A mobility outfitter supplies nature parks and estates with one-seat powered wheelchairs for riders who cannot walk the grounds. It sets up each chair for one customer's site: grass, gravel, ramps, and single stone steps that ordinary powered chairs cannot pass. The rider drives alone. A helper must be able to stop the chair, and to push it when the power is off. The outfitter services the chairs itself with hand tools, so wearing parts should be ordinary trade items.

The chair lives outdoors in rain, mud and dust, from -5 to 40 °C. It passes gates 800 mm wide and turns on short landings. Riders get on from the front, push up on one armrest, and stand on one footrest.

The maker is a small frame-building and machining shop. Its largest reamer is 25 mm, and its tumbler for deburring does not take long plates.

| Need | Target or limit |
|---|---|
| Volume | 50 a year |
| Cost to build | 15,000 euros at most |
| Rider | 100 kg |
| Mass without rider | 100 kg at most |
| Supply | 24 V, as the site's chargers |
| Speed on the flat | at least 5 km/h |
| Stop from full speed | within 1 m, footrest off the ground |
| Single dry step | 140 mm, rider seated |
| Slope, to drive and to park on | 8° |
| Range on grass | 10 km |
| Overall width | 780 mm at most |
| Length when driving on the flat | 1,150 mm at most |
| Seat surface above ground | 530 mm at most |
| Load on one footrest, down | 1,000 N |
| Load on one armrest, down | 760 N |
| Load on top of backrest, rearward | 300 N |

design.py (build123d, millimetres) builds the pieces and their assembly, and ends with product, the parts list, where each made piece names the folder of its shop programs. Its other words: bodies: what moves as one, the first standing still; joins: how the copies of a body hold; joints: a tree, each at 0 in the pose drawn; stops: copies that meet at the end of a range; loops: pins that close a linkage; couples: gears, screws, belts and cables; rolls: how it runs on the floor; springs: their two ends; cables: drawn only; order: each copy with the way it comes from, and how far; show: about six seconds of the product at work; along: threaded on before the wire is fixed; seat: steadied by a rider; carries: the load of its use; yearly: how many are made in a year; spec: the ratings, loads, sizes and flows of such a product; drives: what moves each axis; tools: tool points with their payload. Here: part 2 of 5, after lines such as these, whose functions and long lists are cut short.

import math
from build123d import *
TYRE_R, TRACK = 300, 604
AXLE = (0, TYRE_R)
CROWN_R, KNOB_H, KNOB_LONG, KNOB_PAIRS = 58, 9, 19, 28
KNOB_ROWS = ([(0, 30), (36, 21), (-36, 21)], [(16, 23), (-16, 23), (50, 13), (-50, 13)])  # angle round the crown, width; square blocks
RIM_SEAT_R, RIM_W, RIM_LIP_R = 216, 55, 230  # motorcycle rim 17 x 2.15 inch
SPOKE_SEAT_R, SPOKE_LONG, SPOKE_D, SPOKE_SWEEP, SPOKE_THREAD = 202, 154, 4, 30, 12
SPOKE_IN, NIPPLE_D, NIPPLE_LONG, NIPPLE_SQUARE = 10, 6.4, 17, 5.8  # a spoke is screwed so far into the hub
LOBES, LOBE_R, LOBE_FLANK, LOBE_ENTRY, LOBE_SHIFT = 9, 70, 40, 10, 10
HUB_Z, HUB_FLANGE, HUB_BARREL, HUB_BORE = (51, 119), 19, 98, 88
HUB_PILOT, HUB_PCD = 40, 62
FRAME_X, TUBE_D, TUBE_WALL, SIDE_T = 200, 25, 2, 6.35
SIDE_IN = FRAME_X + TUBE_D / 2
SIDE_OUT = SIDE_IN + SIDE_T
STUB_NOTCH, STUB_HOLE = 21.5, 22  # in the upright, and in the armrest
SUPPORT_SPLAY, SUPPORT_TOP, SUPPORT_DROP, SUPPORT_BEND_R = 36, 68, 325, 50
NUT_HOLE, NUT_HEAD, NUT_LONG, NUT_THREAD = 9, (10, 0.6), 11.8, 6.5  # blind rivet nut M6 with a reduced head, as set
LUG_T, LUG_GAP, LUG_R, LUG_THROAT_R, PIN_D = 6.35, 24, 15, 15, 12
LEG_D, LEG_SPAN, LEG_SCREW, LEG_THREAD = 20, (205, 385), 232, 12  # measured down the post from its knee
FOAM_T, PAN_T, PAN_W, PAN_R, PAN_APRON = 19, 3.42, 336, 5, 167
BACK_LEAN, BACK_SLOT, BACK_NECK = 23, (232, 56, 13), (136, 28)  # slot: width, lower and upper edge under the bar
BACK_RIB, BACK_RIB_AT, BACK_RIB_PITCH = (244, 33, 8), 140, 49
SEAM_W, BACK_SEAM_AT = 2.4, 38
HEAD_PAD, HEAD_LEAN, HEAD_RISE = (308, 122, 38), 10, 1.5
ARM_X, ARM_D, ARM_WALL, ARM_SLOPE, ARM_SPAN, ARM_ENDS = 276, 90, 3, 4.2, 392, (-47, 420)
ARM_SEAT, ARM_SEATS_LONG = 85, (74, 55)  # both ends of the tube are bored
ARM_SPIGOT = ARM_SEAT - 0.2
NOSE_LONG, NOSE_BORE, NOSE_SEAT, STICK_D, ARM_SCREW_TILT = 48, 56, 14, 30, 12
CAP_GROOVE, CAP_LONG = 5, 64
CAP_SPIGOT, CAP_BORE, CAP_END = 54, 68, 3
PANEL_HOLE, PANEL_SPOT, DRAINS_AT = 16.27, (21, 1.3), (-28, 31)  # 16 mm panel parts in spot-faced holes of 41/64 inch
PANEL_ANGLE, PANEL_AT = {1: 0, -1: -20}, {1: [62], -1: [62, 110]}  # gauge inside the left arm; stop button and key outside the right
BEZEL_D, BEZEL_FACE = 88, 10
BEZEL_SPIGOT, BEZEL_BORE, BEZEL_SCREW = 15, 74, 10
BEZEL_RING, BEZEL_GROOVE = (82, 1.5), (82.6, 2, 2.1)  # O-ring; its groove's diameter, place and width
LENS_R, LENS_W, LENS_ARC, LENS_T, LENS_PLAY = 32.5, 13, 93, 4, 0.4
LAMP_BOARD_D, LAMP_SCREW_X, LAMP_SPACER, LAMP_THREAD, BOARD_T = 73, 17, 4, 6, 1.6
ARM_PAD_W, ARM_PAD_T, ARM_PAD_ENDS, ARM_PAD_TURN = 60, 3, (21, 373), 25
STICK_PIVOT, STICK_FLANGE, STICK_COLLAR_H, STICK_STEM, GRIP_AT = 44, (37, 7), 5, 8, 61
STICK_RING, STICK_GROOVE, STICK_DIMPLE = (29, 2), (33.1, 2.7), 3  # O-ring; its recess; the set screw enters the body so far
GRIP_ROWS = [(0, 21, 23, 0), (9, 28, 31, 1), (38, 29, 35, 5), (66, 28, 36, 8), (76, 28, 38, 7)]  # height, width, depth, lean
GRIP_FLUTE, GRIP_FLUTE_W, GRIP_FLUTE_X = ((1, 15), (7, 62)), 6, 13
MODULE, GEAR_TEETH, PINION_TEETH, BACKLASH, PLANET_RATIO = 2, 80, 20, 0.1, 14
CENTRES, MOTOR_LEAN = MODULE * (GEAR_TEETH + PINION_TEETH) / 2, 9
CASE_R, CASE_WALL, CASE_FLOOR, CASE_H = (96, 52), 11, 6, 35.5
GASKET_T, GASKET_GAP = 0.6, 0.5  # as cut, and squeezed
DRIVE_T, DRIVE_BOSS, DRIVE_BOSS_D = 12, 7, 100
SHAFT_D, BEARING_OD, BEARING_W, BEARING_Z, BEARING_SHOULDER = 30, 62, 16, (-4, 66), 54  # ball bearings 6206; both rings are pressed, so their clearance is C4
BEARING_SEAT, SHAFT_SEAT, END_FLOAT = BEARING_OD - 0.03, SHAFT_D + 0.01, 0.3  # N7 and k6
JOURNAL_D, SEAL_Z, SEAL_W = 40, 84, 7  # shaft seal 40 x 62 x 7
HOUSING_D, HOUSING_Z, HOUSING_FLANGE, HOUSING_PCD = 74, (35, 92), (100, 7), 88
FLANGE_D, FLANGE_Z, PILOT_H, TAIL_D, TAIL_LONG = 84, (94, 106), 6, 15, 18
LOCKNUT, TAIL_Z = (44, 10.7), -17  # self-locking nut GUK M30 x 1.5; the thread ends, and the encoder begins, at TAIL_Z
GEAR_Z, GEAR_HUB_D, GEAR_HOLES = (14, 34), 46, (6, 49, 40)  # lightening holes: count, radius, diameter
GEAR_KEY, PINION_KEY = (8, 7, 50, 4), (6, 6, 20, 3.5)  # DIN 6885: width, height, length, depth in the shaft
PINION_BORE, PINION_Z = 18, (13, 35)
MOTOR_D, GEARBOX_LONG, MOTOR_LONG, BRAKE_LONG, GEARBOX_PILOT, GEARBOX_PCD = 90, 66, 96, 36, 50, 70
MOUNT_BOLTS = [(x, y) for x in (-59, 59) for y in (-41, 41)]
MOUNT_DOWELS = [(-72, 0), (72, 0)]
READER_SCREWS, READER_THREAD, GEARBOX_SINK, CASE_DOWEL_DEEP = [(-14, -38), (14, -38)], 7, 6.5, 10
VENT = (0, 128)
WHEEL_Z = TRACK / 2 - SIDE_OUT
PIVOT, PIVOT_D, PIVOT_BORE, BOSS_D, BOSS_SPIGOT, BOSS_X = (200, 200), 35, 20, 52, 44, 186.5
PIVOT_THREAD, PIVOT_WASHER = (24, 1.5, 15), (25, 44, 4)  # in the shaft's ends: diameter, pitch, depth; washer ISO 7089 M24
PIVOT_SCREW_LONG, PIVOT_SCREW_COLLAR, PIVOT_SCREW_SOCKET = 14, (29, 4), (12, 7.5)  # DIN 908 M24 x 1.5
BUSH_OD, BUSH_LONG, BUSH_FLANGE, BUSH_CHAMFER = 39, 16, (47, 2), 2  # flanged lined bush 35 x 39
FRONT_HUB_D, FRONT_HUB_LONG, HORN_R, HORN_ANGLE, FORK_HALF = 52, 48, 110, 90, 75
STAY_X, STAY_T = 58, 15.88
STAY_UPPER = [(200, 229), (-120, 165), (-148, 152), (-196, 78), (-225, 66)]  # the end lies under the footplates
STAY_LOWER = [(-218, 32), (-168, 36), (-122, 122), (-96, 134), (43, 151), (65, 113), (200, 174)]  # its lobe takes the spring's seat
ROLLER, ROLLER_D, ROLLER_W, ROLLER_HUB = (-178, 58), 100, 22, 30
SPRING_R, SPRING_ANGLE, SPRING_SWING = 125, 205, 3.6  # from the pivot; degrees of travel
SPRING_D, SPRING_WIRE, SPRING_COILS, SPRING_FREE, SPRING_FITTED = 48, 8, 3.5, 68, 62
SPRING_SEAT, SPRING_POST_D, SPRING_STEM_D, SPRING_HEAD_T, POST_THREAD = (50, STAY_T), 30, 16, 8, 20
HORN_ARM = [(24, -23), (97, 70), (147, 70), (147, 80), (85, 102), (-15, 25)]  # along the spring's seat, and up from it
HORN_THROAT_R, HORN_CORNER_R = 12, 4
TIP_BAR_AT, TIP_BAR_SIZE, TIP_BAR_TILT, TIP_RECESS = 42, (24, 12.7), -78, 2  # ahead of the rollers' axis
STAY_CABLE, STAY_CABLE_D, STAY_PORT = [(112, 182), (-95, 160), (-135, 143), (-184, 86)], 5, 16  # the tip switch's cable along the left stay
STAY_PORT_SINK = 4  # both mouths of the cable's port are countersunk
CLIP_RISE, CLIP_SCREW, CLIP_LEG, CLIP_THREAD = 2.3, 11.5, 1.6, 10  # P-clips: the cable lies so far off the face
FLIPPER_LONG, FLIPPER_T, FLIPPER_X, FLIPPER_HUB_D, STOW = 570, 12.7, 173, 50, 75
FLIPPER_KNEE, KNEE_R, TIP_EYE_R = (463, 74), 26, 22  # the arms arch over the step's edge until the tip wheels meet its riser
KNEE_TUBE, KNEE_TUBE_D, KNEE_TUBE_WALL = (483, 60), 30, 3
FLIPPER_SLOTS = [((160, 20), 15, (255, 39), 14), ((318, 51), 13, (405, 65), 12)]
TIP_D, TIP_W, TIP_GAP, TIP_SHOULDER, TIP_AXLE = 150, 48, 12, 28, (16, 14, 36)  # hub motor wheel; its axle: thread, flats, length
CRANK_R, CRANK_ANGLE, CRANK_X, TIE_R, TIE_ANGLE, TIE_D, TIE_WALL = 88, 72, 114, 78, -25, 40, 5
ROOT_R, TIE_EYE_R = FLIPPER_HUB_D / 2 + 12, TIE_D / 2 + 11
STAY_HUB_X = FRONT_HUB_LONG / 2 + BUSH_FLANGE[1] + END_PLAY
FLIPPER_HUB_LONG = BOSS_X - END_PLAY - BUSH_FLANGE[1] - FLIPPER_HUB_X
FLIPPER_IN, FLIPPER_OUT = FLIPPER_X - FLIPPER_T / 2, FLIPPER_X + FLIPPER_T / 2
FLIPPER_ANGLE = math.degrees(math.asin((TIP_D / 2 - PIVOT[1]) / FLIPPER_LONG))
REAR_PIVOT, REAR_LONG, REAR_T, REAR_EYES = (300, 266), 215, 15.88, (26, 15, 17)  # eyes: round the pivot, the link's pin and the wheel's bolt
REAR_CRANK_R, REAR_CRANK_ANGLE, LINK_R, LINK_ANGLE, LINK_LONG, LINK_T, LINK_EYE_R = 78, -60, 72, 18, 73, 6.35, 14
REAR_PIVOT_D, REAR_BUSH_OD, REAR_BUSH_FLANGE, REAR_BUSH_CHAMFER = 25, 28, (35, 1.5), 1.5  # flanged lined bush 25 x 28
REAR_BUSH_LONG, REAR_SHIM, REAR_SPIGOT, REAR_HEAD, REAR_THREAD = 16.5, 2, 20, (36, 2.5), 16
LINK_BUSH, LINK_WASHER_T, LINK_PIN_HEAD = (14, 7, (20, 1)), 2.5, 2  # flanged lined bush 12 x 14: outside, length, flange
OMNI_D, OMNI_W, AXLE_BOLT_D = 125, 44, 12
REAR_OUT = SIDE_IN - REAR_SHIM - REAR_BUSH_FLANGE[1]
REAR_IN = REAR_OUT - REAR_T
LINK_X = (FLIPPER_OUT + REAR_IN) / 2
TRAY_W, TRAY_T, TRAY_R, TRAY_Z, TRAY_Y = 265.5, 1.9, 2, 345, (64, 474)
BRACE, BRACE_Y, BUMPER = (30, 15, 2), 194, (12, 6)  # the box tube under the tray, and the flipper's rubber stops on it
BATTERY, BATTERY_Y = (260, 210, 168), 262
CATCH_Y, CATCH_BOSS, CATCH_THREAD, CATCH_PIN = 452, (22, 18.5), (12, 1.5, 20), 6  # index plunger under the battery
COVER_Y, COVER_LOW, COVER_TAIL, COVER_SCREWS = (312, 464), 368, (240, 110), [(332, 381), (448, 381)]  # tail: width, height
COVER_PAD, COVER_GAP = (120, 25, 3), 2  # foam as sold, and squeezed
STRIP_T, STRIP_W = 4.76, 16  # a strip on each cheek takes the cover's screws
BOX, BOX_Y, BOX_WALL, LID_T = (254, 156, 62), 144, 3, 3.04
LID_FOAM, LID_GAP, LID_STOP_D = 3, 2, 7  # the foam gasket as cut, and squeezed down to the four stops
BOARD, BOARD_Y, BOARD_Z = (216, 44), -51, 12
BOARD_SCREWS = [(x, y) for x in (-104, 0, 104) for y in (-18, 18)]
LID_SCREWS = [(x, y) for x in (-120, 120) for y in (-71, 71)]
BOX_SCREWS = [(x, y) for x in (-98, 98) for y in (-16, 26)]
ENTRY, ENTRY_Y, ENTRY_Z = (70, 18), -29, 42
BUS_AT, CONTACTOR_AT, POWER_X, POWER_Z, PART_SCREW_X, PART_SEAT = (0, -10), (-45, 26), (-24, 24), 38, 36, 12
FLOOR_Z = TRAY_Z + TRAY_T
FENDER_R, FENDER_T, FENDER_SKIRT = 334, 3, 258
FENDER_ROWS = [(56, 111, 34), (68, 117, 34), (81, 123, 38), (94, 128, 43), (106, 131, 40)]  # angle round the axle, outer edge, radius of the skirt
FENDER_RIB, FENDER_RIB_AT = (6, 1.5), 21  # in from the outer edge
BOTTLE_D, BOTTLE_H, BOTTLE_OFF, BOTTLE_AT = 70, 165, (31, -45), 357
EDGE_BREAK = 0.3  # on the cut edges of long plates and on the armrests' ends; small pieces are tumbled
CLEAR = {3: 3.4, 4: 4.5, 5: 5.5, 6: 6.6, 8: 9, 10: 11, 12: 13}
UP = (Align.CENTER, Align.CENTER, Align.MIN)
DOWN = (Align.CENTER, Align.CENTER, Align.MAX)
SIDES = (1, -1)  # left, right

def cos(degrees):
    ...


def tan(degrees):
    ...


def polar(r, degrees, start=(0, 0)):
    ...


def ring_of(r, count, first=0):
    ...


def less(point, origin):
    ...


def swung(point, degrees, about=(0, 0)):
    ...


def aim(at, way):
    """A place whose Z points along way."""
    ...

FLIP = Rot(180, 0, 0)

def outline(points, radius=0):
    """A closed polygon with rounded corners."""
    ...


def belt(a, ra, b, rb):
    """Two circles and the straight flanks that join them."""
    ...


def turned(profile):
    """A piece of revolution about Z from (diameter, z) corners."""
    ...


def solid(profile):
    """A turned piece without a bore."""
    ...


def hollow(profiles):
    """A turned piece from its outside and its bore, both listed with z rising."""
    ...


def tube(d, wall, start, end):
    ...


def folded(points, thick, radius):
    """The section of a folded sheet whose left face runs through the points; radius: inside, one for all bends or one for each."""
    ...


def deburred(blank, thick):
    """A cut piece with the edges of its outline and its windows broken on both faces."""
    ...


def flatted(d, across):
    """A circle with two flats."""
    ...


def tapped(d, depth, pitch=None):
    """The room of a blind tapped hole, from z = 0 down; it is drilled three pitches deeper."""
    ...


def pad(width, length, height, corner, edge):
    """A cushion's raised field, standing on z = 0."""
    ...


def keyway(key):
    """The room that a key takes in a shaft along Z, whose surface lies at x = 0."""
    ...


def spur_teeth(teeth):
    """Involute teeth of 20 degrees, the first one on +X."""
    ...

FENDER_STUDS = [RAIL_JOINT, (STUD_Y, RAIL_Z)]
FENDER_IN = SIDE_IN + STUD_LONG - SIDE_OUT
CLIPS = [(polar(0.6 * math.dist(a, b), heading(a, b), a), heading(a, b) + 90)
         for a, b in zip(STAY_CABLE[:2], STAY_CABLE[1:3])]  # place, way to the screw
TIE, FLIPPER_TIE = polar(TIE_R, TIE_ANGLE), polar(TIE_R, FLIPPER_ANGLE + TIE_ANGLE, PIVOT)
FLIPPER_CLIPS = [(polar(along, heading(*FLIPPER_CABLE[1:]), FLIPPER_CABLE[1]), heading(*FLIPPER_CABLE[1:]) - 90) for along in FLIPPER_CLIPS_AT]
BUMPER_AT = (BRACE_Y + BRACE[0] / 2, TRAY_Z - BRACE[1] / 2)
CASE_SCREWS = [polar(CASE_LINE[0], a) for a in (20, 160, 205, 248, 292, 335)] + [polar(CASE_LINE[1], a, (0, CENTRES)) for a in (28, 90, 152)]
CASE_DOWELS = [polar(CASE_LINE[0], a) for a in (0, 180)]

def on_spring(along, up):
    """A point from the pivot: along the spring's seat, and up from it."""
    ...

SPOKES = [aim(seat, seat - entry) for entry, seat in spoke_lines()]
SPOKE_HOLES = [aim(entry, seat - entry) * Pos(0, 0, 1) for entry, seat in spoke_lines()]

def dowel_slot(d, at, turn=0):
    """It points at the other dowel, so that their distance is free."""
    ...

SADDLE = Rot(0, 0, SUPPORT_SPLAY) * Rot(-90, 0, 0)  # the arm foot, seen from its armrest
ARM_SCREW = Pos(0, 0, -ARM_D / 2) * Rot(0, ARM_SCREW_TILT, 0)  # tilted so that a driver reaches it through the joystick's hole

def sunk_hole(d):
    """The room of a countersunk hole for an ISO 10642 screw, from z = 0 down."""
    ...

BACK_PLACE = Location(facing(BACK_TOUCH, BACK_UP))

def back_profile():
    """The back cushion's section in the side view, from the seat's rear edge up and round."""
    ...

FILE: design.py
def make_back_cushion():
    profile = back_profile()
    with BuildPart() as back:
        with BuildSketch(Plane(BACK_PLACE.inverse() * Location(Plane.YZ))) as flat:
            add(outline(profile))
            fillet(flat.vertices().sort_by_distance((*profile[1], 0))[0], 38)
        extrude(amount=PAN_W / 2, both=True)
        with BuildSketch():
            RectangleRounded(BACK_SLOT[0], 2 * BACK_SLOT[1], 5)
        extrude(amount=2 * FOAM_T, mode=Mode.SUBTRACT)
        with Locations((0, -BACK_SEAM_AT, FOAM_T)):  # the seam across both ears
            Box(PAN_W, SEAM_W, SEAM_W, mode=Mode.SUBTRACT)
        with Locations(*[(0, -BACK_RIB_AT - k * BACK_RIB_PITCH, FOAM_T) for k in range(3)]):
            add(pad(*BACK_RIB, 11, 6))
    return back.part


def make_back_pad():
    return pad(*HEAD_PAD, 25, 12)


# ---------------------------------------------------------------- Armrests
def radial(angle, z, r=0):
    """A place on the armrest whose Z points outward at that angle from +X."""
    return aim((*polar(r, angle), z), (*polar(1, angle), 0))


def housing_holes(hand):
    """Angle, place along the armrest and diameter of each hole; +X is inboard on the left arm."""
    return [(90, 0, STICK_D + 3), *[(270, z, 4) for z in DRAINS_AT], (270 + hand * SUPPORT_SPLAY, 0, 8.5), (90 - hand * 90, ARM_SPAN, STUB_HOLE),
            (90, ARM_SPAN, CLEAR[8]), (270, ARM_ENDS[0] + BEZEL_SCREW, CLEAR[4])]


PANEL_R = ARM_D / 2 - PANEL_SPOT[1]


def arm_housing_profile():
    (front, rear), (nose, tail), raw = ARM_ENDS, ARM_SEATS_LONG, ARM_D - 2 * ARM_WALL
    return ([(ARM_D - 2 * EDGE_BREAK, front), (ARM_D, front + EDGE_BREAK), (ARM_D, rear - EDGE_BREAK), (ARM_D - 2 * EDGE_BREAK, rear)],
            [(ARM_SEAT + 1, front), (ARM_SEAT, front + 0.5), (ARM_SEAT, front + nose), (raw, front + nose + 0.5),
             (raw, rear - tail - 0.5), (ARM_SEAT, rear - tail), (ARM_SEAT, rear - 0.5), (ARM_SEAT + 1, rear)])


def arm_housing(hand):
    with BuildPart() as housing:
        add(hollow(arm_housing_profile()))
        for angle, z, d in housing_holes(hand):
            with Locations(radial(angle, z)):
                Cylinder(d / 2, ARM_D, align=UP, mode=Mode.SUBTRACT)
        with Locations(*[radial(PANEL_ANGLE[hand], z, PANEL_R) for z in PANEL_AT[hand]]):
            Cylinder(PANEL_SPOT[0] / 2, ARM_WALL, align=UP, mode=Mode.SUBTRACT)
            Cylinder(PANEL_HOLE / 2, 2 * ARM_WALL, align=DOWN, mode=Mode.SUBTRACT)
    return housing.part


def make_left_arm_housing():
    return arm_housing(1)


def make_right_arm_housing():
    return arm_housing(-1)


def sleeve_profile(d, bore, start, end, edge=1):
    """A plain turned sleeve with lead-in chamfers."""
    return ([(d - 2 * edge, start), (d, start + edge), (d, end - edge), (d - 2 * edge, end)],
            [(bore + 2 * edge, start), (bore, start + edge), (bore, end - edge), (bore + 2 * edge, end)])


def nose_block_profile():
    return sleeve_profile(ARM_SPIGOT, NOSE_BORE, -NOSE_LONG / 2, NOSE_LONG / 2)


STICK_SCREW_R = (ARM_SPIGOT + NOSE_BORE) / 4


def make_nose_block():
    with BuildPart() as block:
        add(hollow(nose_block_profile()))
        with Locations(radial(90, 0)):
            Cylinder(STICK_D / 2, ARM_D, align=UP, mode=Mode.SUBTRACT)
        with Locations(SADDLE * ARM_SCREW * Pos(0, 0, NOSE_SEAT)):
            Cylinder(5.5, NOSE_SEAT, align=UP, mode=Mode.SUBTRACT)  # the arm screw's seat
            Cylinder(CLEAR[6] / 2, NOSE_SEAT, align=DOWN, mode=Mode.SUBTRACT)
        with Locations((0, STICK_SCREW_R, 0)):
            Cylinder(2, NOSE_LONG, mode=Mode.SUBTRACT)  # set screw for the joystick
    return block.part


def rear_cap_profile():
    start, face, end = -CAP_SPIGOT, CAP_GROOVE, CAP_GROOVE + CAP_LONG
    return ([(ARM_SPIGOT - 2, start), (ARM_SPIGOT, start + 1), (ARM_SPIGOT, face), (ARM_D - 1, face), (ARM_D, face + 0.5), (ARM_D, end - 14),
             (ARM_D - 10, end - 2), (ARM_D - 14, end)],
            [(CAP_BORE, start), (CAP_BORE, end - CAP_END), (PANEL_HOLE, end - CAP_END), (PANEL_HOLE, end)])


def make_rear_cap():
    with BuildPart() as cap:
        add(hollow(rear_cap_profile()))
        with Locations(radial(0, ARM_SPAN - ARM_ENDS[1])):
            Cylinder(STUB_HOLE / 2, ARM_D, mode=Mode.SUBTRACT)
        with Locations(radial(90, ARM_SPAN - ARM_ENDS[1])):
            Cylinder(4, ARM_D, align=UP, mode=Mode.SUBTRACT)
    return cap.part


def lens_arc(middle, play=0):
    with BuildSketch() as flat:
        SlotArc(CenterArc((0, 0), LENS_R, middle - LENS_ARC / 2, LENS_ARC, mode=Mode.PRIVATE), LENS_W - play)
    return flat.sketch


def lamp_bezel_profile():
    return ([(BEZEL_D - 3, -BEZEL_FACE), (BEZEL_D, 1.5 - BEZEL_FACE), (BEZEL_D, 0), (ARM_SPIGOT, 0), (ARM_SPIGOT, BEZEL_SPIGOT - 0.5),
             (ARM_SPIGOT - 1, BEZEL_SPIGOT)],
            [(0, -BEZEL_FACE), (0, 0), (BEZEL_BORE, 0), (BEZEL_BORE, BEZEL_SPIGOT)])


LENS_ANGLES, WINDOW_DEEP = (90, 210, 330), BEZEL_FACE + 0.5


def make_lamp_bezel():
    with BuildPart() as bezel:
        add(hollow(lamp_bezel_profile()))
        groove, at, wide = BEZEL_GROOVE
        add(tube(ARM_D, (ARM_D - groove) / 2, at, at + wide), mode=Mode.SUBTRACT)
        with BuildSketch(Plane.XY.offset(-BEZEL_FACE)):
            add([lens_arc(middle) for middle in LENS_ANGLES])
        extrude(amount=WINDOW_DEEP, mode=Mode.SUBTRACT)
        with Locations(*[(k * LAMP_SCREW_X, 0) for k in SIDES]):
            add(tapped(3, LAMP_THREAD), mode=Mode.SUBTRACT)
        with Locations(radial(270, BEZEL_SCREW)):
            Cylinder(2, ARM_D, align=UP, mode=Mode.SUBTRACT)
    return bezel.part


def make_lamp_lens():
    with BuildPart() as lens:
        extrude(lens_arc(0, LENS_PLAY), amount=LENS_T, dir=(0, 0, 1))
    return lens.part


def make_lamp_board():
    with BuildPart() as board:
        with BuildSketch():
            Circle(LAMP_BOARD_D / 2)
            with Locations(*[(k * LAMP_SCREW_X, 0) for k in SIDES]):
                Circle(1.6, mode=Mode.SUBTRACT)
        extrude(amount=BOARD_T)
    return board.part


def make_arm_pad():
    front, rear = ARM_PAD_ENDS
    with BuildPart() as cushion:
        add(tube(ARM_D + 2 * ARM_PAD_T, ARM_PAD_T, front, rear))
        with BuildSketch(Plane.XZ) as plan:
            with Locations((0, (front + rear) / 2)):
                Rectangle(ARM_PAD_W, rear - front)
            fillet(plan.vertices().group_by(Axis.Y)[-1], 20)
            fillet(plan.vertices().group_by(Axis.Y)[0], 6)
        extrude(amount=-ARM_D, mode=Mode.INTERSECT)
    return cushion.part


def make_grip():
    with BuildPart() as grip:
        for height, wide, deep, lean in GRIP_ROWS:
            with BuildSketch(Plane.XY.offset(height)):
                with Locations((0, lean)):
                    RectangleRounded(wide, deep, 0.32 * wide)
        loft()
        height, wide, deep, lean = GRIP_ROWS[-1]
        with Locations((0, lean - 2, height)):  # the lip that keeps the hand on
            add(pad(wide + 1, deep + 5, 5, 9, 2))
        with Locations((0, lean, height + 5)):
            add(pad(wide - 5, deep - 8, 6, 7, 2))
        for k in SIDES:
            with BuildSketch(Plane.YZ.offset(k * GRIP_FLUTE_X)):
                add(belt(GRIP_FLUTE[0], GRIP_FLUTE_W / 2, GRIP_FLUTE[1], GRIP_FLUTE_W / 2))
            extrude(amount=k * GRIP_FLUTE_W, mode=Mode.SUBTRACT)
        Cylinder(STICK_STEM / 2 + 0.1, 30, align=UP, mode=Mode.SUBTRACT)
    return grip.part


STICK_SEAT = ARM_D / 2 + STICK_COLLAR_H


def make_stick_collar():
    """A saddle that is bonded on the armrest with sealant; the joystick's flange shuts an O-ring in its recess."""
    with BuildPart() as collar:
        add(tube(STICK_FLANGE[0], (STICK_FLANGE[0] - STICK_D - 0.4) / 2, ARM_D / 3, STICK_SEAT))
        Cylinder(ARM_D / 2, ARM_D, rotation=(90, 0, 0), mode=Mode.SUBTRACT)
        with Locations((0, 0, STICK_SEAT)):
            Cylinder(STICK_GROOVE[0] / 2, STICK_GROOVE[1], align=DOWN, mode=Mode.SUBTRACT)
    return collar.part


# ---------------------------------------------------------------- Wheel drive
def case_outline(inset=0):
    return belt((0, 0), CASE_R[0] - inset, (0, CENTRES), CASE_R[1] - inset)


GEARBOX_SCREWS = [(x, CENTRES + y) for x, y in ring_of(GEARBOX_PCD / 2, 4, 45)]
HOUSING_SCREWS = ring_of(HOUSING_PCD / 2, 6)


def make_drive_plate():
    with BuildPart() as plate:
        extrude(case_outline(), amount=DRIVE_T, dir=(0, 0, 1))
        Cylinder(DRIVE_BOSS_D / 2, DRIVE_BOSS, align=DOWN)
        add(turned([(0, -DRIVE_BOSS), (BEARING_SHOULDER, -DRIVE_BOSS), (BEARING_SHOULDER, BEARING_Z[0]), (BEARING_SEAT, BEARING_Z[0]),
                    (BEARING_SEAT, DRIVE_T - 0.5), (BEARING_SEAT + 1, DRIVE_T), (0, DRIVE_T)]), mode=Mode.SUBTRACT)
        with BuildSketch():
            for places, d in (([(0, CENTRES)], GEARBOX_PILOT), (GEARBOX_SCREWS, CLEAR[6]), (MOUNT_BOLTS, 8), (MOUNT_DOWELS, 8), (CASE_SCREWS, 5),
                              (CASE_DOWELS, 5)):
                with Locations(*places):
                    Circle(d / 2)
        extrude(amount=DRIVE_T, mode=Mode.SUBTRACT)
        with Locations(*[(x, y, DRIVE_T) for x, y in GEARBOX_SCREWS]):
            Cylinder(5.5, GEARBOX_SINK, align=DOWN, mode=Mode.SUBTRACT)
        with Locations(*[Pos(x, y, -DRIVE_BOSS) * FLIP for x, y in READER_SCREWS]):
            add(tapped(3, READER_THREAD), mode=Mode.SUBTRACT)
    return plate.part


def make_case_gasket():
    with BuildPart() as gasket:
        with BuildSketch():
            add(case_outline())
            add(case_outline(CASE_WALL), mode=Mode.SUBTRACT)
            with Locations(*CASE_SCREWS, *CASE_DOWELS):
                Circle(CLEAR[5] / 2, mode=Mode.SUBTRACT)
        extrude(amount=GASKET_T)
    return gasket.part


def make_gear_case():
    with BuildPart() as case:
        extrude(case_outline(), amount=CASE_H, dir=(0, 0, 1))
        extrude(case_outline(CASE_WALL), amount=CASE_H - CASE_FLOOR, dir=(0, 0, 1), mode=Mode.SUBTRACT)
        with BuildSketch():
            Circle(HOUSING_D / 2)
            with Locations(*CASE_SCREWS):
                Circle(CLEAR[5] / 2)
        extrude(amount=CASE_H, mode=Mode.SUBTRACT)
        with Locations(*CASE_DOWELS):
            Cylinder(2.4, CASE_DOWEL_DEEP + 2, align=UP, mode=Mode.SUBTRACT)
        with BuildSketch():
            with Locations(CASE_DOWELS[0]):
                Circle(2.5)
            add(dowel_slot(5, CASE_DOWELS[1]))
        extrude(amount=CASE_DOWEL_DEEP, mode=Mode.SUBTRACT)
        with Locations(*[(x, y, CASE_H) for x, y in HOUSING_SCREWS]):
            add(sunk_hole(5), mode=Mode.SUBTRACT)
        with Locations((*VENT, CASE_H)):
            Cylinder(3, CASE_FLOOR, align=DOWN, mode=Mode.SUBTRACT)
    return case.part

def bearing_housing_profile():
    (start, end), (flange_d, flange_t), seat = HOUSING_Z, HOUSING_FLANGE, BEARING_Z[1] + BEARING_W + END_FLOAT
    pilot = HOUSING_D - 0.03
    return ([(flange_d - 1, start), (flange_d, start + 0.5), (flange_d, start + flange_t), (pilot, start + flange_t), (pilot, end - 1),
             (pilot - 2, end)],
            [(BEARING_OD + 2, start), (BEARING_OD + 2, BEARING_Z[1] - 3), (BEARING_SEAT, BEARING_Z[1] - 1), (BEARING_SEAT, seat),
             (BEARING_SHOULDER, seat),
             (BEARING_SHOULDER, SEAL_Z), (BEARING_OD, SEAL_Z), (BEARING_OD, end - 1), (BEARING_OD + 1, end)])


def make_bearing_housing():
    with BuildPart() as housing:
        add(hollow(bearing_housing_profile()))
        with Locations(*[(x, y, HOUSING_Z[0]) for x, y in HOUSING_SCREWS]):
            Cylinder(2.5, HOUSING_FLANGE[1], align=UP, mode=Mode.SUBTRACT)
    return housing.part


def wheel_shaft_profile():
    tail, shoulder, top, pilot = TAIL_Z - TAIL_LONG, BEARING_Z[1] + BEARING_W, FLANGE_Z[1] + PILOT_H, HUB_PILOT - 0.04
    return [(TAIL_D - 1, tail), (TAIL_D, tail + 0.5), (TAIL_D, TAIL_Z), (SHAFT_D - 2, TAIL_Z), (SHAFT_SEAT, TAIL_Z + 1),
            (SHAFT_SEAT, shoulder),
            (JOURNAL_D - 1, shoulder), (JOURNAL_D, shoulder + 1.5), (JOURNAL_D, FLANGE_Z[0]), (FLANGE_D - 2, FLANGE_Z[0]),
            (FLANGE_D, FLANGE_Z[0] + 1),
            (FLANGE_D, FLANGE_Z[1] - 1), (FLANGE_D - 2, FLANGE_Z[1]), (pilot, FLANGE_Z[1]), (pilot, top - 1), (pilot - 2, top)]


HUB_BOLTS = ring_of(HUB_PCD / 2, 4, 45)
GEAR_KEY_Z = (DRIVE_T + BEARING_Z[1]) / 2
PINION_KEY_Z = sum(PINION_Z) / 2


def make_wheel_shaft():
    with BuildPart() as shaft:
        add(solid(wheel_shaft_profile()))
        with Locations((SHAFT_D / 2, 0, GEAR_KEY_Z)):
            add(keyway(GEAR_KEY), mode=Mode.SUBTRACT)
        with Locations(*[(x, y, FLANGE_Z[0]) for x, y in HUB_BOLTS]):
            Cylinder(5, FLANGE_Z[1] - FLANGE_Z[0], align=UP, mode=Mode.SUBTRACT)
    return shaft.part


def tip_d(teeth):
    return MODULE * (teeth + 2)


def key_top(bore, key):
    """From the axis to the floor of a hub's keyway."""
    return bore / 2 + key[1] - key[3] + 0.3


def wheel_gear_profile():
    end, bore = BEARING_Z[1], SHAFT_D + 0.04
    return ([(JOURNAL_D, DRIVE_T), (JOURNAL_D, GEAR_Z[0]), (tip_d(GEAR_TEETH), GEAR_Z[0]), (tip_d(GEAR_TEETH), GEAR_Z[1]),
             (GEAR_HUB_D + 4, GEAR_Z[1]), (GEAR_HUB_D, GEAR_Z[1] + 2), (GEAR_HUB_D, end - 3), (JOURNAL_D, end)],
            [(bore + 1, DRIVE_T), (bore, DRIVE_T + 0.5), (bore, end - 0.5), (bore + 1, end)])


def gear(profiles, teeth, bore, key):
    with BuildPart() as wheel:
        add(hollow(profiles))
        extrude(spur_teeth(teeth), amount=BEARING_Z[1], dir=(0, 0, 1), mode=Mode.INTERSECT)
        Box(key_top(bore, key), key[0], BEARING_Z[1], align=(Align.MIN, Align.CENTER, Align.MIN), mode=Mode.SUBTRACT)
    return wheel.part


def make_wheel_gear():
    count, radius, d = GEAR_HOLES
    with BuildPart() as wheel:
        add(gear(wheel_gear_profile(), GEAR_TEETH, SHAFT_D, GEAR_KEY))
        with PolarLocations(radius, count):
            Cylinder(d / 2, GEAR_Z[1], align=UP, mode=Mode.SUBTRACT)
    return wheel.part


def pinion_profile():
    return [(tip_d(PINION_TEETH), z) for z in PINION_Z], sleeve_profile(tip_d(PINION_TEETH), PINION_BORE, *PINION_Z, 0.5)[1]


def make_pinion():
    return gear(pinion_profile(), PINION_TEETH, PINION_BORE, PINION_KEY)


def hub_star(shift):
    """A spoke flange: each flank of a lobe stands square to its spoke."""
    valley = LOBE_R * cos(LOBE_FLANK) / cos(LOBE_FLANK - 180 / LOBES)
    with BuildSketch() as flat:
        add(outline([polar(valley if k % 2 else LOBE_R, shift + k * 180 / LOBES) for k in range(2 * LOBES)]))
        fillet([v for v in flat.vertices() if math.hypot(v.X, v.Y) < LOBE_R - 1], 8)
        fillet([v for v in flat.vertices() if math.hypot(v.X, v.Y) > LOBE_R - 1], 3)
    return flat.sketch


def hub_profile():
    (start, end), web = HUB_Z, FLANGE_Z[1]
    return ([(2 * LOBE_R, start), (2 * LOBE_R, start + HUB_FLANGE), (HUB_BARREL, start + HUB_FLANGE), (HUB_BARREL, end - HUB_FLANGE),
             (2 * LOBE_R, end - HUB_FLANGE), (2 * LOBE_R, end)],
            [(HUB_BORE + 2, start), (HUB_BORE, start + 1), (HUB_BORE, web), (HUB_PILOT + 1, web), (HUB_PILOT, web + 0.5), (HUB_PILOT, end)])


def make_hub():
    with BuildPart() as hub:
        for z, shift in ((HUB_Z[0], 0), (HUB_Z[1] - HUB_FLANGE, LOBE_SHIFT)):
            with BuildSketch(Plane.XY.offset(z)):
                add(hub_star(shift))
            extrude(amount=HUB_FLANGE)
        add(tube(HUB_BARREL, 30, *HUB_Z))
        add(hollow(hub_profile()), mode=Mode.INTERSECT)
        with Locations(*[(x, y, FLANGE_Z[1]) for x, y in HUB_BOLTS]):
            Cylinder(CLEAR[10] / 2, HUB_FLANGE, align=UP, mode=Mode.SUBTRACT)
        with Locations(*SPOKE_HOLES):
            add(tapped(SPOKE_D, SPOKE_THREAD), mode=Mode.SUBTRACT)
    return hub.part


# ---------------------------------------------------------------- Flipper and front support
def pivot_shaft_profile():
    d, end = PIVOT_D - 0.05, SIDE_OUT - 0.1  # f7 once it is chromed
    return [(d - 2, -end), (d, 2 - end), (d, end - 2), (d - 2, end)]


def make_pivot_shaft():
    """A thick tube, quenched and tempered; its two end screws also shut the bore."""
    end, (thread, pitch, deep) = pivot_shaft_profile()[-1][1], PIVOT_THREAD
    with BuildPart() as shaft:
        add(solid(pivot_shaft_profile()))
        Cylinder(PIVOT_BORE / 2, 2 * end, mode=Mode.SUBTRACT)
        with Locations(Pos(0, 0, end), FLIP * Pos(0, 0, end)):
            add(tapped(thread, deep, pitch), mode=Mode.SUBTRACT)
        chamfer([e for e in shaft.edges().filter_by(GeomType.CIRCLE).group_by(lambda e: abs(e.arc_center.Z))[-1] if e.radius < thread / 2 + 1], 0.5)
    return shaft.part


PIN_GRIP = LUG_GAP + 2 * LUG_T
PIN_GROOVE = (11.5, PIN_GRIP + 0.7, 1.1)  # for a circlip DIN 471 12 x 1: diameter, place, width
LINK_PIN_GROOVE = (PIN_GROOVE[0], round(REAR_OUT - LINK_X + LINK_T / 2 + 0.15, 1), PIN_GROOVE[2])


def pin_profile(head, end):
    d = PIN_D - 0.04
    return [(17, -head), (18, 0.5 - head), (18, 0), (d, 0), (d, end - 1), (d - 1.2, end)]


def clevis_pin_profile():
    return pin_profile(4, PIN_GRIP + 5)


def link_pin_profile():
    return pin_profile(LINK_PIN_HEAD, LINK_PIN_GROOVE[1] + 3)


def grooved_pin(profile, groove):
    d, at, wide = groove
    with BuildPart() as pin:
        add(solid(profile))
        add(tube(d + 2, 1, at, at + wide), mode=Mode.SUBTRACT)
    return pin.part


def make_clevis_pin():
    return grooved_pin(clevis_pin_profile(), PIN_GROOVE)


def make_link_pin():
    return grooved_pin(link_pin_profile(), LINK_PIN_GROOVE)


def bushed_profile(d, start, end, bore=BUSH_OD):
    """A thick tube whose bore takes the bushes."""
    mouth = BUSH_OD + 2 * BUSH_CHAMFER
    return [(d, start), (d, end)], [(mouth, start), (bore, start + (mouth - bore) / 2), (bore, end - (mouth - bore) / 2), (mouth, end)]


def make_front_hub():
    return hollow(bushed_profile(FRONT_HUB_D, -FRONT_HUB_LONG / 2, FRONT_HUB_LONG / 2))


def make_stay_hub():
    return hollow(bushed_profile(FLIPPER_HUB_D, STAY_HUB_X, FORK_HALF))


CLIP_HOLES = [Pos(*less(polar(CLIP_SCREW, turn, at), PIVOT), -STAY_T / 2) * FLIP for at, turn in CLIPS]
STAY_PORT_AT = less(STAY_CABLE[0], PIVOT)


def stay_blank():
    corners = [less(p, PIVOT) for p in STAY_UPPER + STAY_LOWER]
    with BuildPart() as stay:
        with BuildSketch() as flat:
            add(outline(corners))
            for picks, radius in (((1, 2, 3, 6, 7, 8, 9), 30), ((4, 5, 10), 6)):
                fillet([flat.vertices().sort_by_distance((*corners[k], 0))[0] for k in picks], radius)
            Circle(ROOT_R)
            for at, d in ((PIVOT, FLIPPER_HUB_D + 0.3), (STAY_CABLE[0], STAY_PORT), (ROLLER, CLEAR[AXLE_BOLT_D])):
                with Locations(less(at, PIVOT)):
                    Circle(d / 2, mode=Mode.SUBTRACT)
        extrude(amount=STAY_T / 2, both=True)
        with Locations(*CLIP_HOLES):
            add(tapped(5, CLIP_THREAD), mode=Mode.SUBTRACT)
    return stay.part


def make_stay():
    with BuildPart() as stay:
        add(deburred(stay_blank(), STAY_T))
        with Locations(STAY_PORT_AT):
            add(bush_seat(STAY_PORT, STAY_PORT_SINK, STAY_T), mode=Mode.SUBTRACT)
    return stay.part


def make_horn():
    """A bell crank: the actuator pulls its upright arm, and the other bears on the spring."""
    pin, arm = polar(HORN_R, HORN_ANGLE), [on_spring(*corner) for corner in HORN_ARM]
    with BuildPart() as horn:
        with BuildSketch() as flat:
            add(outline(arm))
            for corners, radius in ((arm[1:2], HORN_THROAT_R), (arm[2:5], HORN_CORNER_R)):
                fillet([flat.vertices().sort_by_distance((*corner, 0))[0] for corner in corners], radius)
            add(belt((0, 0), FRONT_HUB_D / 2 + 8, pin, LUG_R - 1))
            Circle(FRONT_HUB_D / 2 + 0.15, mode=Mode.SUBTRACT)
            with Locations(pin):
                Circle(PIN_D / 2, mode=Mode.SUBTRACT)
        extrude(amount=LUG_T / 2, both=True)
    return horn.part


def make_spring_seat():
    """The spring stands on z = 0."""
    with BuildPart() as seat:
        with BuildSketch():
            Rectangle(2 * STAY_X - STAY_T, SPRING_SEAT[0])
            Circle(SPRING_STEM_D / 2 + 2, mode=Mode.SUBTRACT)
        extrude(amount=-SPRING_SEAT[1])
    return seat.part


def spring_post_profile():
    """Its shoulder stops the seat on the way up, and the washer on its stem on the way down."""
    foot, shoulder = -SPRING_SEAT[1], round((SPRING_R + SPRING_POST_D / 2) * tan(SPRING_SWING), 1)
    return [(SPRING_STEM_D - 1, foot), (SPRING_STEM_D, foot + 0.5), (SPRING_STEM_D, shoulder), (SPRING_POST_D, shoulder),
            (SPRING_POST_D, SPRING_FITTED), (SPRING_D, SPRING_FITTED), (SPRING_D, SPRING_FITTED + SPRING_HEAD_T)]


def make_spring_post():
    with BuildPart() as post:
        add(solid(spring_post_profile()))
        with Locations(Pos(0, 0, -SPRING_SEAT[1]) * FLIP):
            add(tapped(10, POST_THREAD), mode=Mode.SUBTRACT)
    return post.part


def make_front_spring():
    return tube(SPRING_D, SPRING_WIRE, 0, SPRING_FITTED)


def make_tip_bar():
    with BuildPart() as bar:
        with BuildSketch():
            Rectangle(2 * STAY_X - STAY_T, TIP_BAR_SIZE[0])
            Circle(6, mode=Mode.SUBTRACT)
        extrude(amount=TIP_BAR_SIZE[1])
    return bar.part


def make_flipper_hub():
    return hollow(bushed_profile(FLIPPER_HUB_D, 0, FLIPPER_HUB_LONG))


def flipper_root():
    """The part of arm and crank that takes the hub and the tie tube."""
    return belt((0, 0), ROOT_R, TIE, TIE_EYE_R)


LINK_HOLE, FLIPPER_CLIP_HOLES = polar(LINK_R, LINK_ANGLE), [polar(CLIP_SCREW, turn, at) for at, turn in FLIPPER_CLIPS]


def flipper_arm_blank():
    tip, (thread, flats, _), (y, z) = (FLIPPER_LONG, 0), TIP_AXLE, (BUMPER_AT[0] + BUMPER[1], BUMPER_AT[1])
    nose = [swung(less(p, PIVOT), -FLIPPER_ANGLE - STOW) for p in ((y, z - 30), (y, z + 10), (y + 30, z + 36), (y + 30, z - 30))]
    with BuildPart() as arm:
        with BuildSketch():
            add(belt((0, 0), KNEE_R + 1, FLIPPER_KNEE, KNEE_R))
            add(belt(FLIPPER_KNEE, KNEE_R, tip, TIP_EYE_R))
            add(belt(TIE, TIE_EYE_R, FLIPPER_SLOTS[0][2], FLIPPER_SLOTS[0][3] + 8))
            add(flipper_root())
            add(belt((0, 0), ROOT_R, LINK_HOLE, LINK_EYE_R + 4))
            add(outline(nose))  # it meets the bumper as the flipper stows
            add([belt(*slot) for slot in FLIPPER_SLOTS], mode=Mode.SUBTRACT)
            for places, d in (([(0, 0)], FLIPPER_HUB_D + 0.3), ([LINK_HOLE], PIN_D), (FLIPPER_CLIP_HOLES, 5)):
                with Locations(*places):
                    Circle(d / 2, mode=Mode.SUBTRACT)
            add(Pos(*tip) * flatted(thread + 0.3, flats + 0.3), mode=Mode.SUBTRACT)  # the flats take the tip motor's torque
        extrude(amount=FLIPPER_T / 2, both=True)
    return arm.part


def make_flipper_arm():
    return deburred(flipper_arm_blank(), FLIPPER_T)


def make_crank_plate():
    pin = polar(CRANK_R, CRANK_ANGLE)
    with BuildPart() as crank:
        with BuildSketch():
            add(flipper_root())
            add(belt((0, 0), ROOT_R, pin, LUG_R + 1))
            add(belt(TIE, TIE_EYE_R, pin, LUG_R + 1))
            for at, d in (((0, 0), FLIPPER_HUB_D + 0.3), (TIE, TIE_D + 0.4), (pin, PIN_D)):
                with Locations(at):
                    Circle(d / 2, mode=Mode.SUBTRACT)
        extrude(amount=LUG_T / 2, both=True)
    return crank.part


def make_flipper_tie():
    return tube(TIE_D, TIE_WALL, -FLIPPER_IN, FLIPPER_IN)


def make_knee_tube():
    return tube(KNEE_TUBE_D, KNEE_TUBE_WALL, -FLIPPER_IN, FLIPPER_IN)


# ---------------------------------------------------------------- Rear arms
REAR_HOLE = polar(REAR_CRANK_R, REAR_CRANK_ANGLE)


def bush_seat(d, lead, thick):
    """The room of a bush in a plate that lies evenly about z = 0, with a lead-in on both faces."""
    return solid([(d + 2 * lead, -thick / 2), (d, lead - thick / 2), (d, thick / 2 - lead), (d + 2 * lead, thick / 2)])


def make_rear_arm():
    eyes = list(zip(((0, 0), REAR_HOLE, (REAR_LONG, 0)), REAR_EYES))
    with BuildPart() as arm:
        with BuildSketch():
            add([belt(*eyes[a], *eyes[b]) for a, b in ((0, 1), (1, 2), (0, 2))])
            add(outline([at for at, _ in eyes]))
            add(belt((54, -24), 20, (125, -11), 8), mode=Mode.SUBTRACT)
            for at, d in ((REAR_HOLE, PIN_D), ((REAR_LONG, 0), CLEAR[AXLE_BOLT_D])):
                with Locations(at):
                    Circle(d / 2, mode=Mode.SUBTRACT)
        extrude(amount=REAR_T / 2, both=True)
        add(bush_seat(REAR_BUSH_OD, REAR_BUSH_CHAMFER, REAR_T), mode=Mode.SUBTRACT)
    return arm.part


def rear_pivot_profile():
    """Its shoulder bears on the side plate at z = 0."""
    (wide, thick), d, spigot, under, end = REAR_HEAD, REAR_PIVOT_D - 0.04, REAR_SPIGOT - 0.04, REAR_IN - SIDE_IN - 0.2, SIDE_T - 0.3
    return [(wide - 1, under - thick), (wide, under - thick + 0.5), (wide, under), (d, under), (d, -0.5), (d - 1, 0), (spigot, 0),
            (spigot, end - 0.5), (spigot - 1, end)]


def make_rear_pivot():
    with BuildPart() as pivot:
        add(solid(rear_pivot_profile()))
        with Locations((0, 0, rear_pivot_profile()[-1][1])):
            add(tapped(10, REAR_THREAD), mode=Mode.SUBTRACT)
    return pivot.part


def make_rear_link():
    with BuildPart() as link:
        extrude(belt((0, 0), LINK_EYE_R, (LINK_LONG, 0), LINK_EYE_R), amount=LINK_T / 2, both=True)
        with Locations((0, 0), (LINK_LONG, 0)):
            add(bush_seat(LINK_BUSH[0], 0.5, LINK_T), mode=Mode.SUBTRACT)
    return link.part


# ---------------------------------------------------------------- Covers and fittings
def make_left_fender():
    """Drawn about the axle: a flat crown with a rib, a rounded skirt on the frame's side and a short lip outside."""
    top, inner = FENDER_R - FENDER_T, FENDER_IN + FENDER_T
    with BuildPart() as fender:
        for angle, edge, radius in FENDER_ROWS:
            with BuildSketch(Plane(Rot(0, 0, angle) * Location(Plane.XZ))):
                add(folded([(FENDER_SKIRT, inner), (top, inner), (top, edge - FENDER_T), (top - 15, edge - FENDER_T)], FENDER_T, (radius, 13)))
                (wide, high), at = FENDER_RIB, edge - FENDER_RIB_AT
                add(outline([(top, at - wide), (FENDER_R + high, at - wide / 4), (FENDER_R + high, at + wide / 4), (top, at + wide)]))
        loft()
        with Locations(*[(*less(p, AXLE), FENDER_IN - 1) for p in FENDER_STUDS]):
            Cylinder(CLEAR[6] / 2, FENDER_T + 2, align=UP, mode=Mode.SUBTRACT)
    return fender.part


def make_right_fender():
    with BuildPart() as fender:
        add(make_left_fender())
        mirror(about=Plane.XY, mode=Mode.REPLACE)
    return fender.part


HOLDER_CLAMP, HOLDER_WALL, HOLDER_SCREW = (BOTTLE_AT - 90, 24), 3, -16  # the clamp's place down the post, and its length


def make_bottle_holder():
    """Drawn on the leg bar, Z down the post and the bottle toward +X."""
    centre, bore, (top, long) = math.hypot(*BOTTLE_OFF), BOTTLE_D / 2 + 0.5, HOLDER_CLAMP
    with BuildPart() as holder:
        with BuildSketch(Plane.XY.offset(top)):
            add(belt((0, 0), LEG_D / 2 + 4, (centre - bore, 0), LEG_D / 2 + 1))
            with Locations((HOLDER_SCREW + 2, 0)):
                RectangleRounded(16, 16, 2)
        extrude(amount=long)
        with Locations((centre, 0)):
            add(tube(2 * (bore + HOLDER_WALL), HOLDER_WALL, top + long - 9, top + long))
            add(tube(2 * (bore + HOLDER_WALL), HOLDER_WALL + 14, BOTTLE_AT, BOTTLE_AT + 4))
        with BuildSketch(Plane.XY.offset(top)):  # a curved spine carries the floor
            SlotArc(CenterArc((centre, 0), bore + HOLDER_WALL / 2, 130, 100, mode=Mode.PRIVATE), HOLDER_WALL - 0.2)
        extrude(amount=BOTTLE_AT + 2 - top)
        with Locations((centre, 0, top)):
            Cylinder(bore, BOTTLE_AT - top, align=UP, mode=Mode.SUBTRACT)
        with Locations((0, 0, top)):
            Cylinder(LEG_D / 2, long, align=UP, mode=Mode.SUBTRACT)
            Box(30, 1.5, long, align=(Align.MAX, Align.CENTER, Align.MIN), mode=Mode.SUBTRACT)
        with Locations(aim((HOLDER_SCREW, 0, top + long / 2), (0, 1, 0))):
            Cylinder(2, 10, align=UP, mode=Mode.SUBTRACT)
            Cylinder(1.35, 10, align=DOWN, mode=Mode.SUBTRACT)
    return holder.part


COVER_TOP, COVER_HALF, COVER_BACK = FLOOR_Z + BATTERY[2] + COVER_GAP, TRAY_W / 2 + STRIP_T, BATTERY_Y + BATTERY[1] + COVER_GAP


def make_battery_cover():
    with BuildPart() as cover:
        with BuildSketch(Plane.XZ.offset(-COVER_Y[0])):
            add(folded([(COVER_HALF, COVER_LOW), (COVER_HALF, COVER_TOP), (-COVER_HALF, COVER_TOP), (-COVER_HALF, COVER_LOW)], TRAY_T, TRAY_R))
        extrude(amount=COVER_Y[0] - COVER_Y[1])
        with BuildSketch(Plane.YZ):
            add(folded([(COVER_BACK, COVER_TOP - COVER_TAIL[1]), (COVER_BACK, COVER_TOP), (COVER_Y[0], COVER_TOP)], TRAY_T, TRAY_R))
        extrude(amount=COVER_TAIL[0] / 2, both=True)
        with BuildSketch(Plane.YZ):
            with Locations(*COVER_SCREWS):
                Circle(2.75)
        extrude(amount=TRAY_W, both=True, mode=Mode.SUBTRACT)
    return cover.part


PART_SCREWS = [(x + k * PART_SCREW_X, y) for x, y in (BUS_AT, CONTACTOR_AT) for k in SIDES]
BOARD_BOSSES = [(x, BOARD_Y + y) for x, y in BOARD_SCREWS]


def make_control_box():
    wide, deep, high = BOX
    with BuildPart() as box:
        with BuildSketch():
            RectangleRounded(wide, deep, 7)
        extrude(amount=high)
        with BuildSketch(Plane.XY.offset(BOX_WALL)):
            RectangleRounded(wide - 2 * BOX_WALL, deep - 2 * BOX_WALL, 4)
        extrude(amount=high, mode=Mode.SUBTRACT)
        for places, d, top, pilot in ((LID_SCREWS, 11, high, 0), (LID_SCREWS, LID_STOP_D, high + LID_GAP, 2.7), (PART_SCREWS, 9, PART_SEAT, 2.7),
                                      (BOARD_BOSSES, 7, BOARD_Z, 2.2), (BOX_SCREWS, 10, 15, 0)):
            with Locations(*places):
                Cylinder(d / 2, top, align=UP)
            if pilot:
                with Locations(*[(x, y, top) for x, y in places]):
                    Cylinder(pilot / 2, 10.5, align=DOWN, mode=Mode.SUBTRACT)
        with Locations(*BOX_SCREWS):
            Cylinder(1.35, 12.5, align=UP, mode=Mode.SUBTRACT)
        with BuildSketch(Plane.YZ):
            with Locations((ENTRY_Y, ENTRY_Z)):
                RectangleRounded(*ENTRY, 3)
        extrude(amount=wide, both=True, mode=Mode.SUBTRACT)
        with Locations(*[aim((x, deep / 2, POWER_Z), (0, 1, 0)) for x in POWER_X]):
            Cylinder(6, 4 * BOX_WALL, mode=Mode.SUBTRACT)
    return box.part


def make_box_lid():
    with BuildPart() as lid:
        with BuildSketch():
            RectangleRounded(*BOX[:2], 7)
            with Locations(*LID_SCREWS):
                Circle(2, mode=Mode.SUBTRACT)
        extrude(amount=LID_T)
    return lid.part


def make_lid_gasket():
    wide, deep, _ = BOX
    with BuildPart() as gasket:
        with BuildSketch():
            RectangleRounded(wide, deep, 7)
            RectangleRounded(wide - 2 * BOX_WALL - 4, deep - 2 * BOX_WALL - 4, 24, mode=Mode.SUBTRACT)
            with Locations(*LID_SCREWS):
                Circle(LID_STOP_D / 2, mode=Mode.SUBTRACT)
        extrude(amount=LID_FOAM)
    return gasket.part


def make_control_board():
    with BuildPart() as board:
        with BuildSketch():
            Rectangle(*BOARD)
            with Locations(*BOARD_SCREWS):
                Circle(1.6, mode=Mode.SUBTRACT)
        extrude(amount=BOARD_T)
    return board.part


# ---------------------------------------------------------------- Bought: fasteners and machine parts
def make_screw(head, d, long):
    """ISO 4762 cap, ISO 7380 button, ISO 10642 sunk and ISO 4026 set screws, and pan-head tapping screws."""
    wide = {"cap": {3: 5.5, 4: 7}.get(d, 1.5 * d + 1), "button": {4: 7.6, 5: 9.5}.get(d, 1.75 * d), "sunk": 2.24 * d, "set": d, "pan": 1.9 * d}[head]
    top = {"cap": d, "button": 0.55 * d, "pan": 0.8 * d}.get(head, 0)
    crown = {"cap": [(d, 0), (wide, 0), (wide, 0.9 * top), (0.9 * wide, top)],
             "button": [(d, 0), (wide, 0), (wide, 0.15 * top), (0.8 * wide, 0.65 * top), (0.55 * wide, top)],
             "sunk": [(d, -0.62 * d), (wide, 0)], "set": [(d, 0)], "pan": [(d, 0), (wide, 0), (wide, 0.55 * top), (0.65 * wide, top)]}[head]
    with BuildPart() as screw:
        add(solid([(0.8 * d, -long), (d, 0.1 * d - long), *crown]))
        with BuildSketch(Plane.XY.offset(top)):
            RegularPolygon({"cap": 0.4, "set": 0.25}.get(head, 0.3) * d, 6, major_radius=False)
        extrude(amount=-0.45 * d, mode=Mode.SUBTRACT)
    return screw.part


def make_hex_bolt(long):
    """ISO 4017 M12."""
    with BuildPart() as bolt:
        with BuildSketch():
            RegularPolygon(9, 6, major_radius=False)
        extrude(amount=7.5)
        add(solid([(0.8 * AXLE_BOLT_D, -long), (AXLE_BOLT_D, 0.1 * AXLE_BOLT_D - long), (AXLE_BOLT_D, 0)]))
    return bolt.part


def make_pivot_screw():
    """DIN 908: a collar with a hexagon socket, and an undercut where the thread runs out."""
    (d, pitch, _), (wide, thick), (across, deep), long = PIVOT_THREAD, PIVOT_SCREW_COLLAR, PIVOT_SCREW_SOCKET, PIVOT_SCREW_LONG
    neck, undercut = d - 1.6 * pitch, -1.5 * pitch
    with BuildPart() as screw:
        add(solid([(d - 2, -long), (d, 1 - long), (d, undercut), (neck, undercut), (neck, 0), (wide, 0), (wide, thick - 0.5), (wide - 1, thick)]))
        with BuildSketch(Plane.XY.offset(thick)):
            RegularPolygon(across / 2, 6, major_radius=False)
        extrude(amount=-deep, mode=Mode.SUBTRACT)
    return screw.part


def make_nylon_nut(d):
    """ISO 7040."""
    hexagon, high = {12: (10.8, 14.4), 16: (14.8, 19.6)}[d]
    with BuildPart() as nut:
        with BuildSketch():
            RegularPolygon(0.75 * d, 6, major_radius=False)
        extrude(amount=hexagon)
        add(solid([(1.41 * d, hexagon - 1), (1.41 * d, high - 1.4), (1.2 * d, high)]))
        Cylinder(d / 2, 3 * high, mode=Mode.SUBTRACT)
    return nut.part


def make_rivet_nut():
    """Its head's top lies at z = 0. The collar that setting folds up behind the wall is left off"""
    (head, thick), thread = NUT_HEAD, NUT_THREAD - NUT_LONG
    return hollow(([(NUT_HOLE - 1, -NUT_LONG), (NUT_HOLE, 0.5 - NUT_LONG), (NUT_HOLE, -thick), (head - 0.1, -thick), (head - 0.1, 0)],
                   [(6, -NUT_LONG), (6, thread), (7.2, thread), (7.2, 0)]))


def make_p_clip(d):
    """It lies on z = 0, with the cable along Y."""
    with BuildPart() as clip:
        with BuildSketch():
            with Locations((CLIP_SCREW / 2 + 3, 0)):
                RectangleRounded(CLIP_SCREW + 6, 12, 3)
            with Locations((CLIP_SCREW, 0)):
                Circle(2.65, mode=Mode.SUBTRACT)
        extrude(amount=CLIP_LEG)
        with Locations(Pos(0, 0, CLIP_RISE + d / 2) * Rot(90, 0, 0)):
            add(tube(d + 6.2, 3.1, -7.2, 7.2))
        split(bisect_by=Plane.XY)
    return clip.part


def make_dowel(d, long):
    return solid([(0.8 * d, 0), (d, 0.1 * d), (d, long - 0.1 * d), (0.8 * d, long)])


def make_washer(bore, d, thick):
    return tube(d, (d - bore) / 2, 0, thick)


def make_circlip(groove, thick):
    with BuildPart() as clip:
        with BuildSketch():
            with Locations((0, 0.4)):
                Circle(0.56 * groove + 0.9)
            with Locations((0, -groove / 2 - 1)):
                RectangleRounded(10, 4.6, 1.5)
            Circle(groove / 2, mode=Mode.SUBTRACT)
            Rectangle(3, groove, align=(Align.CENTER, Align.MAX), mode=Mode.SUBTRACT)
            with Locations((-3.1, -groove / 2 - 1.4), (3.1, -groove / 2 - 1.4)):
                Circle(0.85, mode=Mode.SUBTRACT)
        extrude(amount=thick)
    return clip.part


def make_bearing_inner():
    return hollow(sleeve_profile(JOURNAL_D, SHAFT_D, 0, BEARING_W, 0.5))

def make_bearing_outer():
    """With the balls and the two seals."""
    inside, race, top = JOURNAL_D + 0.1, BEARING_OD - 10, BEARING_W
    return turned([(inside, 0.6), (race, 0.6), (race, 0), (BEARING_OD - 2, 0), (BEARING_OD, 1), (BEARING_OD, top - 1), (BEARING_OD - 2, top),
                   (race, top), (race, top - 0.6), (inside, top - 0.6)])


def make_shaft_seal():
    d, od, w = JOURNAL_D, BEARING_OD + 0.25, SEAL_W  # its rubber jacket is oversize
    return turned([(od - 1, 0), (od, 0.7), (od, w), (d + 3, w), (d, w - 0.3), (d, w - 0.8), (d + 3, w - 1.5), (d, 2), (d + 3, 0.4), (d + 5, 0.4),
                   (d + 5, w - 2), (od - 6, w - 2), (od - 6, 0)])


def make_locknut():
    d, wide = LOCKNUT
    with BuildPart() as nut:
        add(turned([(SHAFT_D, 0), (38, 0), (d, -2), (d, 1 - wide), (d - 2, -wide), (SHAFT_D, -wide)]))
        with PolarLocations(d / 2, 4):
            Box(4, 5, 3 * wide, mode=Mode.SUBTRACT)
    return nut.part


def make_bush(d, outside, long, flange):
    """Its flange stands on z = 0."""
    (wide, thick), bore, tight = flange, d + 0.02, outside + 0.06
    end = thick - long
    return turned([(bore, end), (outside - 1, end), (tight, end + 1), (tight, 0), (wide, 0), (wide, thick), (bore, thick)])


def make_o_ring(bore, cord):
    with BuildPart() as ring:
        Torus((bore + cord) / 2, cord / 2)
    return ring.part


def make_bumper():
    d, high = BUMPER
    return solid([(d - 2, -high), (d, 0)])


def make_catch_body():
    """Its hexagon stands on z = 0."""
    d, pitch, long = CATCH_THREAD
    with BuildPart() as body:
        add(solid([(d - pitch, -long), (d, pitch / 2 - long), (d, 0)]))
        with BuildSketch():
            RegularPolygon(7, 6, major_radius=False)
        extrude(amount=7)
        Cylinder(CATCH_PIN / 2 + 0.03, 3 * long, mode=Mode.SUBTRACT)
    return body.part


def make_catch_pin():
    tip = -CATCH_THREAD[2] - CATCH_PIN
    return solid([(CATCH_PIN - 1, tip), (CATCH_PIN, tip + 0.5), (CATCH_PIN, 7.3), (15, 7.3), (16, 15), (25, 22), (25, 26), (16, 31.3)])


def make_vent():
    with BuildPart() as vent:
        Cylinder(3, 6, align=DOWN)
        with BuildSketch():
            RegularPolygon(5, 6, major_radius=False)
        extrude(amount=4)
    return vent.part


# ---------------------------------------------------------------- Bought: wheels
def make_tyre():
    crown, body, half = TYRE_R - CROWN_R - 0.2, CROWN_R - KNOB_H, RIM_W / 2
    with BuildPart() as tyre:
        with BuildSketch(Plane.XZ):
            with BuildLine():
                ThreePointArc(polar(body, -62, (crown, 0)), (crown + body, 0), polar(body, 62, (crown, 0)))
                for k in SIDES:
                    ThreePointArc(polar(body, 62 * k, (crown, 0)), (247, 43.5 * k), (RIM_LIP_R + 1, (half + 3) * k))
                    Polyline((RIM_LIP_R + 1, (half + 3) * k), (RIM_LIP_R + 1, half * k), (RIM_SEAT_R, half * k), (RIM_SEAT_R, 0))
            make_face()
            with Locations((252, 0)):
                Ellipse(31, 35, mode=Mode.SUBTRACT)  # the air in the tube
        revolve(axis=Axis.Z)
        blocks = []
        for row, knobs in enumerate(KNOB_ROWS):
            for angle, wide in knobs:
                block = Rot(0, 0, row * 180 / KNOB_PAIRS) * Pos(crown, 0, 0) * Rot(0, 90 - angle, 0) * Pos(0, 0, CROWN_R) * make_knob(wide)
                blocks += [Rot(0, 0, k * 360 / KNOB_PAIRS) * block for k in range(KNOB_PAIRS)]
        add(blocks)
    return tyre.part


def make_knob(wide):
    with BuildPart() as knob:
        with BuildSketch():
            Rectangle(wide, KNOB_LONG)
        extrude(amount=-KNOB_H - 4, taper=-8)
        if wide > 25:
            Box(2, 2 * KNOB_LONG, 4, mode=Mode.SUBTRACT)
    return knob.part


def make_rim():
    half = RIM_W / 2
    section = [(RIM_LIP_R, half), (RIM_SEAT_R, half), (RIM_SEAT_R, 16), (204, 11), (198, 11), (212, 20), (212.5, half + 1), (215, half + 3.5),
               (RIM_LIP_R, half + 3.5)]
    with BuildPart() as rim:
        with BuildSketch(Plane.XZ.shift_origin((0, 0, WHEEL_Z))):
            add(outline(section[4:] + section[:4] + [(r, -z) for r, z in (section[4:] + section[:4])[::-1]]))
        revolve(axis=Axis.Z)
        with Locations(*SPOKES):
            add(solid([(6.8, -12), (6.8, 0), (9.4, 0), (9.4, 12)]), mode=Mode.SUBTRACT)
        with Locations(aim((*polar(199, 5), WHEEL_Z), (*polar(-1, 5), 0))):
            Cylinder(4, 32, align=UP)  # the inner tube's valve, drawn as part of the rim
    return rim.part


def make_spoke():
    return solid([(SPOKE_D, 0), (SPOKE_D, SPOKE_LONG)])


def make_spoke_nipple():
    """Its head bears on z = 0; a spoke key turns its square."""
    with BuildPart() as nipple:
        add(turned([(SPOKE_D, -NIPPLE_LONG), (NIPPLE_D, -NIPPLE_LONG), (NIPPLE_D, 0), (9, 0), (9, 2), (6, 3), (SPOKE_D, 3)]))
        with BuildSketch(Plane.XY.offset(-NIPPLE_LONG)):
            Circle(NIPPLE_D)
            Rectangle(NIPPLE_SQUARE, NIPPLE_SQUARE, mode=Mode.SUBTRACT)
        extrude(amount=8, mode=Mode.SUBTRACT)
    return nipple.part


def make_tip_motor():
    """Axle, stator, gears and driver. Its shoulder bears on the arm at z = 0."""
    (thread, flats, long), drum = TIP_AXLE, TIP_GAP + 8
    with BuildPart() as motor:
        extrude(flatted(thread, flats), amount=long, dir=(0, 0, -1))
        add(solid([(TIP_SHOULDER, 0), (TIP_SHOULDER, TIP_GAP - 0.2), (20, TIP_GAP - 0.2), (20, drum), (104, drum), (104, TIP_GAP + TIP_W - 8)]))
    return motor.part
